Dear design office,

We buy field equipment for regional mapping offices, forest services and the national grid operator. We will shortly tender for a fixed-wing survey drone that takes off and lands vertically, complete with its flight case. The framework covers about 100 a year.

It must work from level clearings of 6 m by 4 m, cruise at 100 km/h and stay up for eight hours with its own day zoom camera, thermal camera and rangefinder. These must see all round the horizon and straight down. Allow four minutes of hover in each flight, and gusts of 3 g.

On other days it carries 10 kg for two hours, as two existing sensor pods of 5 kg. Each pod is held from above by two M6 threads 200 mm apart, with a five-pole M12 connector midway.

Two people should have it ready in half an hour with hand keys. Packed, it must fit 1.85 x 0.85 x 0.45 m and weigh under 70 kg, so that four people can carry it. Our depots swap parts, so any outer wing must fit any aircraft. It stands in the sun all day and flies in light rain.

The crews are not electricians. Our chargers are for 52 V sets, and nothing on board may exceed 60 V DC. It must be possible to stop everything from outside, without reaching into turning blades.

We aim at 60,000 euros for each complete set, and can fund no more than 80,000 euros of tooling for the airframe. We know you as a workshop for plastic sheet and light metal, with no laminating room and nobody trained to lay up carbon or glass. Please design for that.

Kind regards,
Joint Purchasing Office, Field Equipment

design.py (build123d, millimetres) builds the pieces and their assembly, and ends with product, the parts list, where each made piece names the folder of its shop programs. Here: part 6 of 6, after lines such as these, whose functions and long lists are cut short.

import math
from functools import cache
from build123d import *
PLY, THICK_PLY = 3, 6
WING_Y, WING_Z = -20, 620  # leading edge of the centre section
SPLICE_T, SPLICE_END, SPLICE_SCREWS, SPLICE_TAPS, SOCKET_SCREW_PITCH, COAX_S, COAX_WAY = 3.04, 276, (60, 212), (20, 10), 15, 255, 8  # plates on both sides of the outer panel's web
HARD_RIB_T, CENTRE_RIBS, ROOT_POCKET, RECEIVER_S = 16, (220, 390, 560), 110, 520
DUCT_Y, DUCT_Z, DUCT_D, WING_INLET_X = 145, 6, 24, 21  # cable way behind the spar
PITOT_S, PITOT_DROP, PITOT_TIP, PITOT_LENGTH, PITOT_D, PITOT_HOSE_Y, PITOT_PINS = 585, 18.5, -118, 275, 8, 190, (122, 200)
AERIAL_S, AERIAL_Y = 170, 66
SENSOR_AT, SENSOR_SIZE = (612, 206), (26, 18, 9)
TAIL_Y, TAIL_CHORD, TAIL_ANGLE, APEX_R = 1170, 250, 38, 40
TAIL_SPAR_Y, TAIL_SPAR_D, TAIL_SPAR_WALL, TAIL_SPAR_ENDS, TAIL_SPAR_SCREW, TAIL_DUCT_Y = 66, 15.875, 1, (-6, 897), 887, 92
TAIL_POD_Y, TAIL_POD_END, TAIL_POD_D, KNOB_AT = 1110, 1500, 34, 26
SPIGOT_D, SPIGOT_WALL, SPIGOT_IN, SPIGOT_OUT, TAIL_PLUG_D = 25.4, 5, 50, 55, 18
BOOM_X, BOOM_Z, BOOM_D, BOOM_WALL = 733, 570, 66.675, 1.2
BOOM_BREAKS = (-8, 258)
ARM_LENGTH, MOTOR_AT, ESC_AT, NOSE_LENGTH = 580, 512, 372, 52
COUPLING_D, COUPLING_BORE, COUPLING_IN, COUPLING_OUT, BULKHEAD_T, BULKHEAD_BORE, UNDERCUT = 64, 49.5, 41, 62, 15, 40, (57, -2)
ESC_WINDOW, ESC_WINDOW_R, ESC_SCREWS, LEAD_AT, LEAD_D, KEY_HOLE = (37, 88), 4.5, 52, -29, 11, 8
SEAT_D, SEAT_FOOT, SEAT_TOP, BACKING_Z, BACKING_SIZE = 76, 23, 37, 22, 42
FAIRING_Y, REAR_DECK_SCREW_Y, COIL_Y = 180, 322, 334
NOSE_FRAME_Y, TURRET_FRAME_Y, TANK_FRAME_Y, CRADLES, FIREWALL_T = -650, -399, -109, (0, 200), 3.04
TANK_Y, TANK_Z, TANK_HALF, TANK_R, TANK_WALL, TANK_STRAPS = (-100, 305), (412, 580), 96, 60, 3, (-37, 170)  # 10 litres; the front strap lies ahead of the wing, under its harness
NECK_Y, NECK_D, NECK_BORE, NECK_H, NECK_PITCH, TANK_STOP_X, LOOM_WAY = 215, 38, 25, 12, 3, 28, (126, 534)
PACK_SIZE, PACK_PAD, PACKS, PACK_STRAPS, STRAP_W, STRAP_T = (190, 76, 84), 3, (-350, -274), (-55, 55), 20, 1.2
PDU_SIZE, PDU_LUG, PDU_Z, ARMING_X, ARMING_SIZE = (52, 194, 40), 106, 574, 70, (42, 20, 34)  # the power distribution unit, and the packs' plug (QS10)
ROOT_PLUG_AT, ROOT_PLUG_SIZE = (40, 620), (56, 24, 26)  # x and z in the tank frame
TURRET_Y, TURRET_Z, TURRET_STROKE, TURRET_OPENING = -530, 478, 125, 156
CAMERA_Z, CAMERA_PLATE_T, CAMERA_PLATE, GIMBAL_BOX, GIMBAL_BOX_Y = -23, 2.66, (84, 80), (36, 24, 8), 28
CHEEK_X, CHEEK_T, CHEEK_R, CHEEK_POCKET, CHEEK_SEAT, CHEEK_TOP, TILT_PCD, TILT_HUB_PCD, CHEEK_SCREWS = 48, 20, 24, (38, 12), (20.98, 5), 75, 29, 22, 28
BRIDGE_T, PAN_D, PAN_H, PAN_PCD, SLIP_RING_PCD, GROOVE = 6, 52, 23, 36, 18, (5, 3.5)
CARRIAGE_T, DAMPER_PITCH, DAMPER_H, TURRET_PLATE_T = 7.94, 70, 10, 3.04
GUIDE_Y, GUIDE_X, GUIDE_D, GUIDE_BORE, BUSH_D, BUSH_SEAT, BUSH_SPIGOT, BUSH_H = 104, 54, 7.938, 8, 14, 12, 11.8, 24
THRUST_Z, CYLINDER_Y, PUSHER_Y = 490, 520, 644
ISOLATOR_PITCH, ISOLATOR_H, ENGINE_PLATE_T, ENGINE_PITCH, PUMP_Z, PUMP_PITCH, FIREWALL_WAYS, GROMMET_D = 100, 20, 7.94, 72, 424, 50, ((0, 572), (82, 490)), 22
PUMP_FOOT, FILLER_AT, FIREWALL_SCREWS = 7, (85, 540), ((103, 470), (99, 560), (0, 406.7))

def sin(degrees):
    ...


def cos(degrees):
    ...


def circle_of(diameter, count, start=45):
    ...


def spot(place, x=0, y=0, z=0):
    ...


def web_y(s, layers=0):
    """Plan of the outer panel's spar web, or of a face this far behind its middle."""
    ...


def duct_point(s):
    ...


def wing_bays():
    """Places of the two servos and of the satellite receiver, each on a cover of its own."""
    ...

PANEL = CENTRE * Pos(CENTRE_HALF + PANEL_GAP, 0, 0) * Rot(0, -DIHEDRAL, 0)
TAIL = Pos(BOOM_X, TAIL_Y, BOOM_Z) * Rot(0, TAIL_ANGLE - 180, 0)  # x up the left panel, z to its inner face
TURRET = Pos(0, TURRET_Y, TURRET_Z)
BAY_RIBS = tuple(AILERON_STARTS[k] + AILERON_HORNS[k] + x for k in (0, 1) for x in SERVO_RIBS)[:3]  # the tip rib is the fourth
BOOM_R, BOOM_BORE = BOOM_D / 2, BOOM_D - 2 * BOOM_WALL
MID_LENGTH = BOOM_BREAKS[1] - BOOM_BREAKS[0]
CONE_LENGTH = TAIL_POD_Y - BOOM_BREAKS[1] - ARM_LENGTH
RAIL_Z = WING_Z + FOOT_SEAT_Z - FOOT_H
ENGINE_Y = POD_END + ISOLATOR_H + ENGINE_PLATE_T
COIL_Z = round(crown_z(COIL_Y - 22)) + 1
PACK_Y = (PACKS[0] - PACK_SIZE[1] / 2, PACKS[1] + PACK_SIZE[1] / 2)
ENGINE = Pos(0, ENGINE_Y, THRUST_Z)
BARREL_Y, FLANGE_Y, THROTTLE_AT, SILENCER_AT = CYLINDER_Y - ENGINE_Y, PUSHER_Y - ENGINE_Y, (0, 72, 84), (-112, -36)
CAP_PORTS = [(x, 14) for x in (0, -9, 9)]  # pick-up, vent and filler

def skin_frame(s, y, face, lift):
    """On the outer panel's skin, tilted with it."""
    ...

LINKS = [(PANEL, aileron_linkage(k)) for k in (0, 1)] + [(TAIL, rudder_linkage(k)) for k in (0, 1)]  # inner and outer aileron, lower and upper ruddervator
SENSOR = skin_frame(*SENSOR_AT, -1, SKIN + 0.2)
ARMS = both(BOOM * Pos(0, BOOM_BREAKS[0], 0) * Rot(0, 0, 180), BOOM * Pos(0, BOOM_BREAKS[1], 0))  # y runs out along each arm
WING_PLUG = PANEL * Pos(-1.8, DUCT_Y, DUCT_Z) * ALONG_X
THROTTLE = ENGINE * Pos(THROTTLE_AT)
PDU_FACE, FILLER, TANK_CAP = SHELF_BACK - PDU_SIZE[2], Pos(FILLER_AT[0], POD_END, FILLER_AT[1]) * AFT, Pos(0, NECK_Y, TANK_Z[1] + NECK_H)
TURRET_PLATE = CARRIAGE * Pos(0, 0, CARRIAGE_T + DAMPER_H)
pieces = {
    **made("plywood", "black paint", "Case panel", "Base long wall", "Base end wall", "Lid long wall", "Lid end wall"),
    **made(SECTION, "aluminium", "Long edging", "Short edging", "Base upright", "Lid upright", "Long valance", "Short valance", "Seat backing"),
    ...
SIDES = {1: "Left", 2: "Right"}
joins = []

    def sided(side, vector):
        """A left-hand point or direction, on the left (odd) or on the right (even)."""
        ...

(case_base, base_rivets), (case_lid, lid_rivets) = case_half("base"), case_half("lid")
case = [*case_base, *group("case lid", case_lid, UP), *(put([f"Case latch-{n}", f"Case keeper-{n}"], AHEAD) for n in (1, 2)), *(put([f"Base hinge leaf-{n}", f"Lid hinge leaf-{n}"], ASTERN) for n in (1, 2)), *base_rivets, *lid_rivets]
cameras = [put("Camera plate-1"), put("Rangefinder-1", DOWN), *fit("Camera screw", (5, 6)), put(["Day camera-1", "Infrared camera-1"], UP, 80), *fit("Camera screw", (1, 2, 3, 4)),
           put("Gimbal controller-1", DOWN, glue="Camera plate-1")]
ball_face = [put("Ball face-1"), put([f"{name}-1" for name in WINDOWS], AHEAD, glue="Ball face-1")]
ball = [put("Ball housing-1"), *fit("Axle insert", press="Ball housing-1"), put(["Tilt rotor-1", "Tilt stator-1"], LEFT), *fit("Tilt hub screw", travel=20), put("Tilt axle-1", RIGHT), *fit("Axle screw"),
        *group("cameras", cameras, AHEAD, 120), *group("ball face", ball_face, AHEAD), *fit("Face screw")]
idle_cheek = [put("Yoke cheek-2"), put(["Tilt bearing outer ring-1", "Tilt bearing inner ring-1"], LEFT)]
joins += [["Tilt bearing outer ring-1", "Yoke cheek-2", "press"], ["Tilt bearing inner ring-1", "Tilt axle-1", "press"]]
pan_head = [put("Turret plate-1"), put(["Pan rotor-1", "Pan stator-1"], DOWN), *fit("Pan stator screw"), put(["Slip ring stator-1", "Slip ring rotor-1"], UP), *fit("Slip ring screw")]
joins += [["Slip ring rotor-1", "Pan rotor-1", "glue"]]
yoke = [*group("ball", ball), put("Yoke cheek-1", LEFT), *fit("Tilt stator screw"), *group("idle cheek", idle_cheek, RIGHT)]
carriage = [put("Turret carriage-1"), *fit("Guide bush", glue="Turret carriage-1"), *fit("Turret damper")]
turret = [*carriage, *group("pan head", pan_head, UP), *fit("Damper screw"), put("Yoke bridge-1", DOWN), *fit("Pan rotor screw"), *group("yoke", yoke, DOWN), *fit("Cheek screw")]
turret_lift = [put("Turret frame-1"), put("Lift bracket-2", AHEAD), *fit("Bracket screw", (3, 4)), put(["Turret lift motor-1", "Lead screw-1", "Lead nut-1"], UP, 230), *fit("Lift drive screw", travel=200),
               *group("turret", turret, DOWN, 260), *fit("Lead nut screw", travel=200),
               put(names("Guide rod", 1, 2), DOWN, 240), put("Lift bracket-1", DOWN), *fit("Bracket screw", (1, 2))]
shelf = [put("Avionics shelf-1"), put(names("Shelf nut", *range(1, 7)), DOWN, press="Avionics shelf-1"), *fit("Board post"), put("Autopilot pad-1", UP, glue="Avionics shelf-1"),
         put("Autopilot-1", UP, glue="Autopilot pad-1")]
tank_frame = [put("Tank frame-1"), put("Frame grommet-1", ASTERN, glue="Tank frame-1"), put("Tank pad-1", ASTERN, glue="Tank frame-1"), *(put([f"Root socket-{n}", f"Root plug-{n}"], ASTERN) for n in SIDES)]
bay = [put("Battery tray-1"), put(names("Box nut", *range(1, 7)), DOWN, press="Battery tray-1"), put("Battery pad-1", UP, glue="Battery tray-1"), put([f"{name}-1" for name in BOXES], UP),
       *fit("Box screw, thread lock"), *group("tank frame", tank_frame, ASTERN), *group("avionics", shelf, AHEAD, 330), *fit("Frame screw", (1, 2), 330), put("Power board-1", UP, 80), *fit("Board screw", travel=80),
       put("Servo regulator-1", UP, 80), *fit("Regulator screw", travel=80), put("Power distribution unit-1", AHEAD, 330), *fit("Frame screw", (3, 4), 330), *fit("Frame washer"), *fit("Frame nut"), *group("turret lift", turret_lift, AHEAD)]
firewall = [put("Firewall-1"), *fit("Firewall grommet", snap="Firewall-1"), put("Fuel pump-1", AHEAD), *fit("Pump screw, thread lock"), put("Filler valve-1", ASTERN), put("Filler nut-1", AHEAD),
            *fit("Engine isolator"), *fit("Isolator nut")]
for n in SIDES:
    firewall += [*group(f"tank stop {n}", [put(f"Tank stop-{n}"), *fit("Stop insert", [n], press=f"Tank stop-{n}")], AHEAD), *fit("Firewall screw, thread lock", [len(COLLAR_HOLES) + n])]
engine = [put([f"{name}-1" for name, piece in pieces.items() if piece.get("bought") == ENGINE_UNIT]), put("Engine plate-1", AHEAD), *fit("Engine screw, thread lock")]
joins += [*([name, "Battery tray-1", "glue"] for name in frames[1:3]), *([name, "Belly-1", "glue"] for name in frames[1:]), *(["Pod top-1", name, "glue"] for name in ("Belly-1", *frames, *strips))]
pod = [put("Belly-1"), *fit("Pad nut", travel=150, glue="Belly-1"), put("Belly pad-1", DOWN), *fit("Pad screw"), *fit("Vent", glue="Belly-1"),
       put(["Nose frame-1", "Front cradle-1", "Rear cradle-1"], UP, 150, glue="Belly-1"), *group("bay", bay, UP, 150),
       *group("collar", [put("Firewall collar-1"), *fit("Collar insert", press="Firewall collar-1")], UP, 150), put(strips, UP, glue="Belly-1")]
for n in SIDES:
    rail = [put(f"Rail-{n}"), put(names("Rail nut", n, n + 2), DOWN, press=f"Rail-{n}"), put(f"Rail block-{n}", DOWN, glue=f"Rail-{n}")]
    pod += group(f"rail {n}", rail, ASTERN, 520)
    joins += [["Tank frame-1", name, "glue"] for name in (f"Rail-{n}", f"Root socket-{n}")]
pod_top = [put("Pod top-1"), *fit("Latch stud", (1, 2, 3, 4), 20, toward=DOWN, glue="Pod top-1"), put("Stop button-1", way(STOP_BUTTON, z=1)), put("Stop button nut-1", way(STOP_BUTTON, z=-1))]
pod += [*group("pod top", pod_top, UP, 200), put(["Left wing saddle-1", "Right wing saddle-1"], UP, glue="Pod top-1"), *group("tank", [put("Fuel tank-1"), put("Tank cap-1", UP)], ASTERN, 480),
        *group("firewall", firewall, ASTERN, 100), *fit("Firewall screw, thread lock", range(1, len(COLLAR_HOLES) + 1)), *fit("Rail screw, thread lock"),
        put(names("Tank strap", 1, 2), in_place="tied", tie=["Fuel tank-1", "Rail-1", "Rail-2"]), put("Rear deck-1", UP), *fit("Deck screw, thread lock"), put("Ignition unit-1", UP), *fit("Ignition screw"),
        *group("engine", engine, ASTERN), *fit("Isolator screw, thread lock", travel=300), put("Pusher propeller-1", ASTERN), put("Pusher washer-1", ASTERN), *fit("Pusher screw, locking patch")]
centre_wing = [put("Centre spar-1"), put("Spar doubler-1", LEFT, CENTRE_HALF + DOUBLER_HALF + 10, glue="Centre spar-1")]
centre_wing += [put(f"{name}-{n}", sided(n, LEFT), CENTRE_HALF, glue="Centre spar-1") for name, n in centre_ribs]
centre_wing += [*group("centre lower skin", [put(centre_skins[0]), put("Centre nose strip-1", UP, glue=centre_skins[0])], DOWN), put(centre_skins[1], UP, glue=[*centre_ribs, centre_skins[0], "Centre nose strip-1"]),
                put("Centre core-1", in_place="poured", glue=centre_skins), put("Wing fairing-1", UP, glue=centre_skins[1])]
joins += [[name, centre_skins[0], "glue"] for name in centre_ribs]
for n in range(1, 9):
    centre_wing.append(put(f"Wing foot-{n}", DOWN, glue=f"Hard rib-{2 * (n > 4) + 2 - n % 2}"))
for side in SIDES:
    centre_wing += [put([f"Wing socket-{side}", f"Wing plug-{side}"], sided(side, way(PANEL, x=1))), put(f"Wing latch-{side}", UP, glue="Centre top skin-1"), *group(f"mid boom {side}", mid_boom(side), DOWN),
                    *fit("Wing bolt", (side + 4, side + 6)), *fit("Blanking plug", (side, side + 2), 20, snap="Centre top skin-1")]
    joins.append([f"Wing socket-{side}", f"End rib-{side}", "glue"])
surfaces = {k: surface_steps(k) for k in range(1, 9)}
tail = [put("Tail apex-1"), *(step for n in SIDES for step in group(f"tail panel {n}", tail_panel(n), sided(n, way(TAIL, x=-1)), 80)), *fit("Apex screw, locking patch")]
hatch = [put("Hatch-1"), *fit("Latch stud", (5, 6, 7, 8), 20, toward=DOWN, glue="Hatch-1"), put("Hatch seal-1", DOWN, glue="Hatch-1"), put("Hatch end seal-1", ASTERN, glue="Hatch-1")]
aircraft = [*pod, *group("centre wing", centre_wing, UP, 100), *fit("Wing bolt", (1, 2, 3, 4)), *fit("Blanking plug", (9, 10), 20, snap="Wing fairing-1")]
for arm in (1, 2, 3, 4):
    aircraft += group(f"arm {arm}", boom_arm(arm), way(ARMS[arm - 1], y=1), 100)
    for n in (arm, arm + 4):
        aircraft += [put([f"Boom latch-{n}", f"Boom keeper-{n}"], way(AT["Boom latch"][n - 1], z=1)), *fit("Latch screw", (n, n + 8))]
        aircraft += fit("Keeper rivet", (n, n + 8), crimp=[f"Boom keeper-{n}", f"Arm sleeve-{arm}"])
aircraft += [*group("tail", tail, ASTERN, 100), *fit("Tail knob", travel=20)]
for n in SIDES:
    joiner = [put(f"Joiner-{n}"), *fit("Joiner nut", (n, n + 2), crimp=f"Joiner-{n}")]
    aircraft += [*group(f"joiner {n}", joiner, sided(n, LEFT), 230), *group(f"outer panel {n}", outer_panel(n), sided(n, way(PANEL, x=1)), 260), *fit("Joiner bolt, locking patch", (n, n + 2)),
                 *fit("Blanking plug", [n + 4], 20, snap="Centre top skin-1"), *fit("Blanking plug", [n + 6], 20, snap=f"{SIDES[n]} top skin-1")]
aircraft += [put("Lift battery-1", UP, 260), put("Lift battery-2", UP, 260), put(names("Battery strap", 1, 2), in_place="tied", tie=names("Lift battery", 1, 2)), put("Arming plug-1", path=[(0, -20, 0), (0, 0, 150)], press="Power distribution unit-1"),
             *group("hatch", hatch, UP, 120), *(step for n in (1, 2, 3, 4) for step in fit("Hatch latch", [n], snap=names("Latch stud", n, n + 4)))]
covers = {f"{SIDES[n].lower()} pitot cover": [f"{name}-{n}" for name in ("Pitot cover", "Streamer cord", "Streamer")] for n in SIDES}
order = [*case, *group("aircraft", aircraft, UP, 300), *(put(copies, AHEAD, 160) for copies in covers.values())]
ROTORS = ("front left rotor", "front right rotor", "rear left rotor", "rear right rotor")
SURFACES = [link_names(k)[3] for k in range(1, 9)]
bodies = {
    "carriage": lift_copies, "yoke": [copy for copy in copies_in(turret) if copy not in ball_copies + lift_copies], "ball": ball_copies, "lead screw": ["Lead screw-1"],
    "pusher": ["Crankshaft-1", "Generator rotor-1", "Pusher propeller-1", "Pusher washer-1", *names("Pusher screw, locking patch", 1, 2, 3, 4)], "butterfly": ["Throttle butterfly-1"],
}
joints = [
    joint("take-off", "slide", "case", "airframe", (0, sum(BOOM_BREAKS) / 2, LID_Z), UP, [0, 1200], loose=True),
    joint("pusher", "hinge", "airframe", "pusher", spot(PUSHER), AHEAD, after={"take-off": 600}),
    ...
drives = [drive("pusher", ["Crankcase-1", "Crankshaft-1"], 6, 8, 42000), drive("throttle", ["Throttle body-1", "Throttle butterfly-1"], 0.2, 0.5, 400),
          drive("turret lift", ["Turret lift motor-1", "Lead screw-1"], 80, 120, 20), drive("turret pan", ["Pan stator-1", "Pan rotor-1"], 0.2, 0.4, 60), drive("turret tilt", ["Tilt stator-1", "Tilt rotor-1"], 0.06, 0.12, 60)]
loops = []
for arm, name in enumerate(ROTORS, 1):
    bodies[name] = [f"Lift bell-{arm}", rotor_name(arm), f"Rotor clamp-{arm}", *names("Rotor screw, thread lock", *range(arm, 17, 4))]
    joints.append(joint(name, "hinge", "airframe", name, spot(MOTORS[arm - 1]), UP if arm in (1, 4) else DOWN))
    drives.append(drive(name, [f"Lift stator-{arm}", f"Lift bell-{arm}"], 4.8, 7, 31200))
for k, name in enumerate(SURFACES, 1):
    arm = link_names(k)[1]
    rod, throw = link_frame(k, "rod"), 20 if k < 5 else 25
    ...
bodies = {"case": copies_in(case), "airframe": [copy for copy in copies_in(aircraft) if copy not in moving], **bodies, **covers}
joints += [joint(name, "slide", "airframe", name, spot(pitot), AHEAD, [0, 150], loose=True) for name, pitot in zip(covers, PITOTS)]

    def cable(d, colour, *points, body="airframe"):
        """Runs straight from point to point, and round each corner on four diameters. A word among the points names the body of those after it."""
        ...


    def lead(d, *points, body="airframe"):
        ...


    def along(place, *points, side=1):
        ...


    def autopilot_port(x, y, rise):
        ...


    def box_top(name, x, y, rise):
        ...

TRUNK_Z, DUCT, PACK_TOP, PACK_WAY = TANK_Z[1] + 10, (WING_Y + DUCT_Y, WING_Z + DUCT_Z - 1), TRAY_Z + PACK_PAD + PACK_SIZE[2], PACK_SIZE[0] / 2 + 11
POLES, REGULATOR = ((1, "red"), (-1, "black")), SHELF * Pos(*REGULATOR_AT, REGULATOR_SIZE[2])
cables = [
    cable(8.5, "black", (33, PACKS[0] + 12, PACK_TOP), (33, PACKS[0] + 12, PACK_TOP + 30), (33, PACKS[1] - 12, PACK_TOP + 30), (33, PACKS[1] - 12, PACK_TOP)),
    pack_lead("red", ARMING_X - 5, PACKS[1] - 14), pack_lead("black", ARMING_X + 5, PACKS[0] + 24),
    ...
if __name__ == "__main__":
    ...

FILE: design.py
    def trunk(d, colour, side, pin, a, b, source, onward):
        """Two cables: from the source to a pin of the root socket, and from its plug over the front strap, along the tank and up into the wing, at (a, b) in their bundle."""
        x, z, pin_x, pin_z = WING_INLET_X + a, TRUNK_Z + b, ROOT_PLUG_AT[0] + 6 * pin - 23, ROOT_PLUG_AT[1]
        front, back = (TANK_FRAME_Y + THICK_PLY / 2 + k * ROOT_PLUG_SIZE[1] for k in (-1, 1))
        source = source or [sided(side, (pin_x, PDU_FACE + 6, PDU_Z + PDU_SIZE[0] / 2))]
        over_strap = [(x, TANK_STRAPS[0] + STRAP_W / 2 + b / 4, RAIL_Z + 11 + b), (x, WING_Y + 15 + b / 4, z)]
        return [cable(d, colour, *source, *(sided(side, (pin_x, y, pin_z)) for y in (min(source[-1][1] + 12, PDU_FACE + 6), front))),
                cable(d, colour, *(sided(side, p) for p in ((pin_x, back, pin_z), (pin_x, back + 14, pin_z), *over_strap, (x, DUCT[0] - b, z), (x, DUCT[0] - b, DUCT[1] - a))), *onward)]

    def to_boom(arm, a, b):
        return [*(sided(arm, (BOOM_X - a, DUCT[0] - b, z)) for z in (DUCT[1] - a, BOOM_Z + b)), sided(arm, (BOOM_X - a, spot(ARMS[arm - 1], y=COUPLING_OUT - 21)[1], BOOM_Z + b))]

    def coiled(x, z, start):
        """From the boom's plug in a loose coil, whose 200 of slack lets the arm come off before the plug is pulled."""
        return [(x, COUPLING_OUT + 26, z), (x, COUPLING_OUT + 46, z), *((27 * cos(start + 90 * k), COUPLING_OUT + 70 + 16 * k, 27 * sin(start + 90 * k)) for k in range(10))]

    BUNDLE = circle_of(9.4, 6, 90)
    for arm, place in enumerate(ARMS, 1):
        strands, front, back = BUNDLE[1::-1] + BUNDLE[5:] if arm < 3 else [BUNDLE[2], BUNDLE[3], (0, 0)], ESC_AT - ESC_WINDOW[1] / 2 + 2, ESC_AT + ESC_WINDOW[1] / 2 - 2
        for k, (pole, colour) in enumerate(POLES):
            cables += [*trunk(4.5, colour, arm, 2 * (arm > 2) + k, *strands[k], None, to_boom(arm, *strands[k])),
                       cable(4.5, colour, *along(place, *coiled(7 * pole, 0, 90 - 90 * pole), (7 * pole, front - 25, 16), (7 * pole, front, 16)))]
        cables += [*trunk(2.5 if arm < 3 else 4, "grey", arm, 4 + (arm > 2), *strands[2], autopilot_port(12 - 6 * arm, 0, 86), to_boom(arm, *strands[2])),
                   cable(2.5, "grey", *along(place, *coiled(0, 7, 90), (0, front - 25, 16), (0, front, 16)))]
        for k, (x, y) in enumerate(circle_of(4.6, 3, 90)):
            cables.append(cable(3.5, "black", *along(place, (2 * x, back, 14 - y), (x, MOTOR_AT + LEAD_AT + y, 14 - y), (x, MOTOR_AT + LEAD_AT + y, SEAT_TOP))))

    def duct(end, dy, dz):
        """From the wing plug through a loop of 130 slack in the root pocket, and along the cable way."""
        loop = [(18, DUCT_Y), (45, DUCT_Y), (45, DUCT_Y + 72), (85, DUCT_Y + 72), (85, duct_point(85)[1])]
        return [*((s + dy * (s > 18), y + dy, DUCT_Z + dz) for s, y in loop), *(Vector(duct_point(s)) + Vector(0, dy, dz) * (s < BAY_RIBS[1]) for s in (ROOT_POCKET + 10, end))]

    for side in SIDES:
        a, b = BUNDLE[4]
        cables += [*trunk(4, "grey", side, 6, a, b, autopilot_port(12 - 6 * side, -8, 92), [sided(side, (BOOM_X - 60, DUCT[0] - b, DUCT[1] - a)), *along(WING_PLUG, (-5, 0, -50), (-2, 0, -20), side=side)]),
                   cable(4, "grey", *along(ARMS[side + 1], *coiled(0, -7, 270), (0, 305, -6), (0, ARM_LENGTH, -6), (0, ARM_LENGTH + 120, 0), (0, ARM_LENGTH + CONE_LENGTH + SPIGOT_OUT - 18, 0))),
                   cable(3, "grey", *along(ARMS[side + 1], (0, COUPLING_OUT - 21, -13), (0, -MID_LENGTH / 2 + 30, -10), (0, -MID_LENGTH / 2, -10), (0, -MID_LENGTH / 2, 14 - BOOM_R)))]  # payload socket
        for k, dy in enumerate((2.6, -2.2)):
            cables += lead(1.5, *along(PANEL, *duct(BAY_RIBS[2 * k] + 10, dy, 1.8), *along(LINKS[k][1]["servo"], (-50, 0, 2), (-37.6, 0, 2)), side=side))
            start, z = TAIL_POD_Y + SPIGOT_OUT + 16.3 - TAIL_Y, 2.8 * k - 1.4
            slack = [(0, start, z), *(((9 - 2 * k) * cos(90 * n), start + 8 + 2.4 * n, (9 - 2 * k) * sin(90 * n)) for n in range(11))]
            cables += lead(1.2, *along(TAIL, *slack, (-11, start + 40, z), (-11, TAIL_DUCT_Y, z), *((spot(LINKS[k + 2][1]["servo"], -22)[0], y, z) for y in (TAIL_DUCT_Y, spot(LINKS[k + 2][1]["servo"], y=-8.5)[1])), side=side))
        cables += [cable(2.5, "grey", *along(PANEL, *duct(RECEIVER_S - 58, 1.8, -2.6), *along(wing_bays()[2], (-54, 4, 0), (-38, 4, 0)), side=side)),
                   cable(2.5, "grey", *along(PANEL, *duct(SENSOR_AT[0] - 10, -1.6, -2.6), *along(SENSOR, (0, 0, 18), (0, 0, SENSOR_SIZE[2])), side=side)),
                   *(cable(2.5, "light blue", *along(PANEL, *((PITOT_S + 1.4 * k, y, z) for y, z in ((PITOT_TIP + PITOT_LENGTH, -PITOT_DROP), (PITOT_HOSE_Y, -PITOT_DROP), (PITOT_HOSE_Y, -2))),
                                                     *along(SENSOR, (1.4 * k - 25, -2 * k, 6), (-13, -2 * k, 5)), side=side)) for k in (1, -1))]  # total and static pressure

    web_hole, aerial = Vector(COAX_S, web_y(COAX_S), duct_point(COAX_S)[2]), spot(skin_frame(AERIAL_S, AERIAL_Y, -1, 7))
    cables += [*trunk(2, "black", 1, 7, 6.6, 3.8, [*box_top("Data radio", 10, -24, 14), (136, -195, 466), (136, -195, 545), (100, -195, 606)], [(BOOM_X - 60, DUCT[0] - 3.8, DUCT[1] - 3), *along(WING_PLUG, (0, 3, -50), (0, 3, -20))]),
               cable(2, "black", *along(PANEL, *duct(COAX_S - 6, 0, 4.2), web_hole + (-1, 14, 0), web_hole + (3, -45, 0), (COAX_S, AERIAL_Y, 6), (AERIAL_S, AERIAL_Y, 6), aerial))]

    def to_engine(y, a, b):
        """From under the shelf up through the tank frame's grommet, and aft beside the tank; (a, b) is the place in the bundle."""
        x, z = LOOM_WAY[0] + a, LOOM_WAY[1] + b
        return [(134, y, 472), (136, y, z), (x, TANK_FRAME_Y - 12, z), (x, TANK_FRAME_Y + 25, z), (x - 18, -20, z), (x - 18, TANK_Y[1] - 35, z)]

    def elbow(k):
        """From the cap's pick-up (0), vent (1) or filler (2) elbow, aft between the rails."""
        x, y = CAP_PORTS[k]
        return along(TANK_CAP, (x, y, 6), (x, TANK_Y[1] - NECK_Y - 20, 6))
    (_, TOP_WAY), (SIDE_WAY, _) = FIREWALL_WAYS
    cables += [
        cable(4.5, "orange", *box_top("Generator controller", 10, 14, 20), *to_engine(-157, -3, -3), (SIDE_WAY - 3, 318, THRUST_Z + 14), (SIDE_WAY - 3, 340, THRUST_Z), (SIDE_WAY - 3, ENGINE_Y + 52.5, THRUST_Z),
              (18, ENGINE_Y + 52.5, THRUST_Z)),  # three phases
        cable(4, "black", *box_top("Engine controller", 0, 21, 20), *to_engine(-150, 3, -3), (SIDE_WAY + 5, 318, THRUST_Z + 18), (SIDE_WAY + 3, 342, THRUST_Z + 2), (SIDE_WAY + 3, 400, THRUST_Z + 2),
              *along(THROTTLE, (34, -55, 0), (34, -22, 0))),
        cable(3, "black", *box_top("Engine controller", 8, 27, 22), *to_engine(-144, 3, 3), (70, 310, 562), (3, 325, TOP_WAY + 3), (3, 378, TOP_WAY + 3), (12, 378, COIL_Z + 9), (12, COIL_Y + 20, COIL_Z + 8)),
        cable(3, "black", *box_top("Engine controller", 16, 33, 22), *to_engine(-138, -3, 3), (68, 312, 515), (62, 338, PUMP_Z + 30), (15, 338, PUMP_Z + 30)),
        cable(6, "black", (-12, COIL_Y + 20, COIL_Z + 7), (-16, COIL_Y + 55, COIL_Z + 7), (-56, 450, 636), *along(ENGINE * Pos(0, BARREL_Y + 24, 113), (-102, -45, 20), (-100, 0, 0), (-62, 0, 0))),
        cable(5, "yellow", *elbow(0), (-20, 316, 560), (-46, 326, 520), (-46, 338, PUMP_Z + 6), (-15, 338, PUMP_Z + 6)),
        cable(5, "yellow", (0, 338, PUMP_Z + 104), (-2, 338, TOP_WAY - 3), (-3, 378, TOP_WAY - 2), (-44, 400, 605), *along(THROTTLE, (-46, -4, 44), (-26, 4, 24))),
        cable(5, "yellow", *along(TANK_CAP, (0, 0, -8), (0, 0, -90)), (0, 150, 440), (0, 120, TANK_Z[0] + TANK_WALL)),
        cable(5, "yellow", *elbow(2), (24, 308, 574), (FILLER_AT[0] - 4, 314, FILLER_AT[1] + 4), spot(FILLER, z=-20)),
        cable(4, "light blue", *elbow(1), (-9, 316, 590), (3.5, 336, TOP_WAY - 3), (3.5, 374, TOP_WAY - 3), (8, 366, 402)),  # the vent drains below the engine
    ]

    def beside_packs(side, port, z):
        """From the autopilot's payload ports forward, clear of the way that the packs are lifted out."""
        return [*autopilot_port(port, -38, 20), (side * 70, PACK_Y[1] + 10, z), (side * PACK_WAY, PACK_Y[1] + 6, z), (side * PACK_WAY, PACK_Y[0], z)]

    def over_yoke(side, y):
        """From the slip ring's rotor along the grooves of bridge and cheek."""
        return along(TURRET, (2 * side, y, groove + 5.8), (2 * side, y, groove), (73.5 * side, y, groove), (72 * side, y, 60), (66.8 * side, y, 40), (66.8 * side, y, 23))

    def into_ball(y, x):
        """Through the hollow axle, round the day camera and down to the gimbal controller."""
        return [*over_yoke(-1, y), *along(TURRET, (-72, y, 0), (-58, y, 0)), "ball", *along(TURRET, (-41.5, y, -1), (-40.5, 49, -1), (x - 18, 54, -26), (x, 50, box_z), (x, box_y, box_z))]

    slip_ring, groove = spot(TURRET_PLATE, z=TURRET_PLATE_T + 2.5), CHEEK_TOP + BRIDGE_T - 1.8
    box_y, box_z = GIMBAL_BOX_Y + GIMBAL_BOX[1] / 2, CAMERA_Z - CAMERA_PLATE_T - GIMBAL_BOX[2] / 2
    cables += [
        *lead(1.6, *beside_packs(1, 0, 545), (PACK_WAY, TURRET_Y + GUIDE_Y, 545), (70, TURRET_Y + GUIDE_Y, 634), (16, TURRET_Y + GUIDE_Y, 634)),
        cable(4, "grey", *beside_packs(-1, -10, 545), (-PACK_WAY, TURRET_FRAME_Y - 46, 545), "carriage", (-60, TURRET_Y, 615), (0, TURRET_Y, 615), slip_ring),
        cable(3, "blue", *box_top("Data radio", -12, -36, 26), (-PACK_WAY, -222, 474), (-PACK_WAY, PACK_Y[1] - 30, 500), (-PACK_WAY, PACK_Y[0], 535), (-PACK_WAY, TURRET_FRAME_Y - 46, 535),
              "carriage", (-60, TURRET_Y - 4, 615), (0, TURRET_Y - 4, 615), Vector(slip_ring) - (0, 4, 0)),  # Ethernet
        cable(2.5, "grey", *beside_packs(1, 10, 534), (PACK_WAY, TURRET_FRAME_Y - 46, 534), "carriage", *along(TURRET_PLATE, (75, 0, -5), (PAN_D / 2, 0, -5))),
        *lead(1.1, *over_yoke(1, 0), *along(TURRET, (73, 0, 6), (63.6, 0, 6)), body="yoke"),
        *lead(1.1, *into_ball(-1, -12), body="yoke"), cable(1.6, "blue", *into_ball(1.4, -7), body="yoke"),
        *lead(1, *along(TURRET, (0, box_y, box_z), (0, 54, box_z), (0, 54, CAMERA_Z + 10), (0, 45, CAMERA_Z + 10)), body="ball"),
        *lead(1, *along(TURRET, (14, box_y, box_z), (16, 48, box_z), (26, 48, CAMERA_Z + 15), (26, 15, CAMERA_Z + 15)), body="ball"),
        *lead(1, *along(TURRET, (0, GIMBAL_BOX_Y, box_z - GIMBAL_BOX[2] / 2), (0, GIMBAL_BOX_Y, CAMERA_Z - 16), (0, 12, CAMERA_Z - 16)), body="ball"),
    ]

    def rotors(turns):
        return {name: 360 * turns for name in ROTORS}

    def sticks(roll, pitch):
        return {name: (-1) ** k * roll if k < 4 else (-1) ** k * pitch for k, name in enumerate(SURFACES)}

    product = {
        "name": "Hybrid VTOL fixed-wing survey drone on its flight case",
        "yearly": 100,
        "pieces": pieces,
        "bodies": bodies,
        "joins": joins,
        "joints": joints,
        "stops": [{"joint": "turret lift", "at": 0, "between": ["Guide bush-1", "Lift bracket-2"]}, {"joint": "turret lift", "at": -TURRET_STROKE, "between": ["Turret carriage-1", "Lift bracket-1"]}],
        "loops": loops,
        "couples": [{"follows": "lead screw", "drive": "turret lift", "ratio": -180, "between": ["Lead screw-1", "Lead nut-1"], "unit": True}],
        "drives": drives,
        # The 10 kg of payload hang under the booms, each half on two M6 hard points 200 apart that lie evenly about the centre of mass. The turret's plate takes other sensors of 0.5 kg.
        "tools": [*({"on": f"Mid tube-{n}", "at": sided(n, (BOOM_X, sum(BOOM_BREAKS) / 2, BOOM_Z - BOOM_R)), "payload_kg": 5} for n in SIDES), {"on": "Camera plate-1", "at": spot(TURRET), "payload_kg": 0.5}],
        "balances": True,
        # 52 V (58.8 full), 150 A in hover at 45 kg and 170 A at 49 kg, 310 A for seconds: two packs in series (6 AWG, paired), through the arming plug to the sealed power distribution unit, its main fuse and its contactor.
        #   Behind the contactor, 80 A each: the four lift controllers (10 AWG, root and boom connectors), three phases from each to its motor; no encoder or brake.
        #   Behind the contactor, 15 A: the generator controller (12 A), three phases to the starter-generator. It has the crank's angle from the engine controller and its orders from the autopilot (CAN):
        #   it starts the engine in the climb, and before the landing it parks the propeller level and holds it there.
        #   Behind the contactor, 7.5 A: the servo regulator (4 A). Ahead of it, 5 A: the power board (2 A), so that autopilot and radio stay alive.
        # The stop button, outside on the nose but between the front rotors (it must still move to a wing tip), opens the contactor with one contact and cuts ignition and pump at the engine controller with the other, without the autopilot.
        #   It stays pressed while the hatch is off and the arming plug goes in or comes out, so that hands come near dead rotors only.
        # 8 V, 25 A, servo regulator: to the autopilot's servo rail, which is its second supply; a loom through the root connector to each wing plug (two aileron servos, three cores each; air data sensor
        #   and satellite receiver on CAN) and to each boom connector (throttle signal of the lift controller; at the rear also the payload socket, the tail plug and two ruddervator servos, three cores each).
        # 12 V, 3.3 A, power board: engine controller (ignition unit, fuel pump, injector, throttle servo, crank encoder) and data radio (coaxial lead to the aerial); 3 A drawn.
        # 12 V, 3.3 A, power board: the autopilot's payload port, with CAN (turret lift motor, pan motor, and through the slip ring the tilt motor and the gimbal controller, which steadies the ball
        #   and feeds cameras and rangefinder; each motor has its own driver and encoder); 2.6 A drawn, as the lift runs only with pan and tilt parked. Video goes by Ethernet through the slip ring to the radio.
        # 5 V, 4 A, power board: autopilot, and from it the air data sensors and the two satellite receivers. These lie 2.6 m apart and 0.5 m from any lift current, and give the heading by baseline and compass.
        "cables": cables,
        "order": order,
        "show": [
            {"move": {name: 150 for name in covers}, "seconds": 0.4},
            {"move": {"take-off": 700, **rotors(4)}, "seconds": 1.4, "steady": True},
            {"move": {"throttle": 70, "pusher": 1080, "turret lift": -TURRET_STROKE, **rotors(7)}, "seconds": 1.1, "steady": True},
            {"move": {"pusher": 2160, "turret pan": 120, "turret tilt": -70, **sticks(18, 22)}, "seconds": 1, "steady": True},
            {"move": {"pusher": 3240, "turret pan": -60, "turret tilt": 10, **sticks(-18, -22)}, "seconds": 1, "steady": True},
            {"move": {"throttle": 0, "pusher": 3960, "turret pan": 0, "turret tilt": 0, "turret lift": 0, **sticks(0, 0), **rotors(9)}, "seconds": 0.8, "steady": True},
            {"move": {"take-off": 0, **rotors(12)}, "seconds": 1.1, "steady": True},
        ],
        "spec": {"size": [4600, 2400, None], "grams": 62000, "volts": 52},
    }
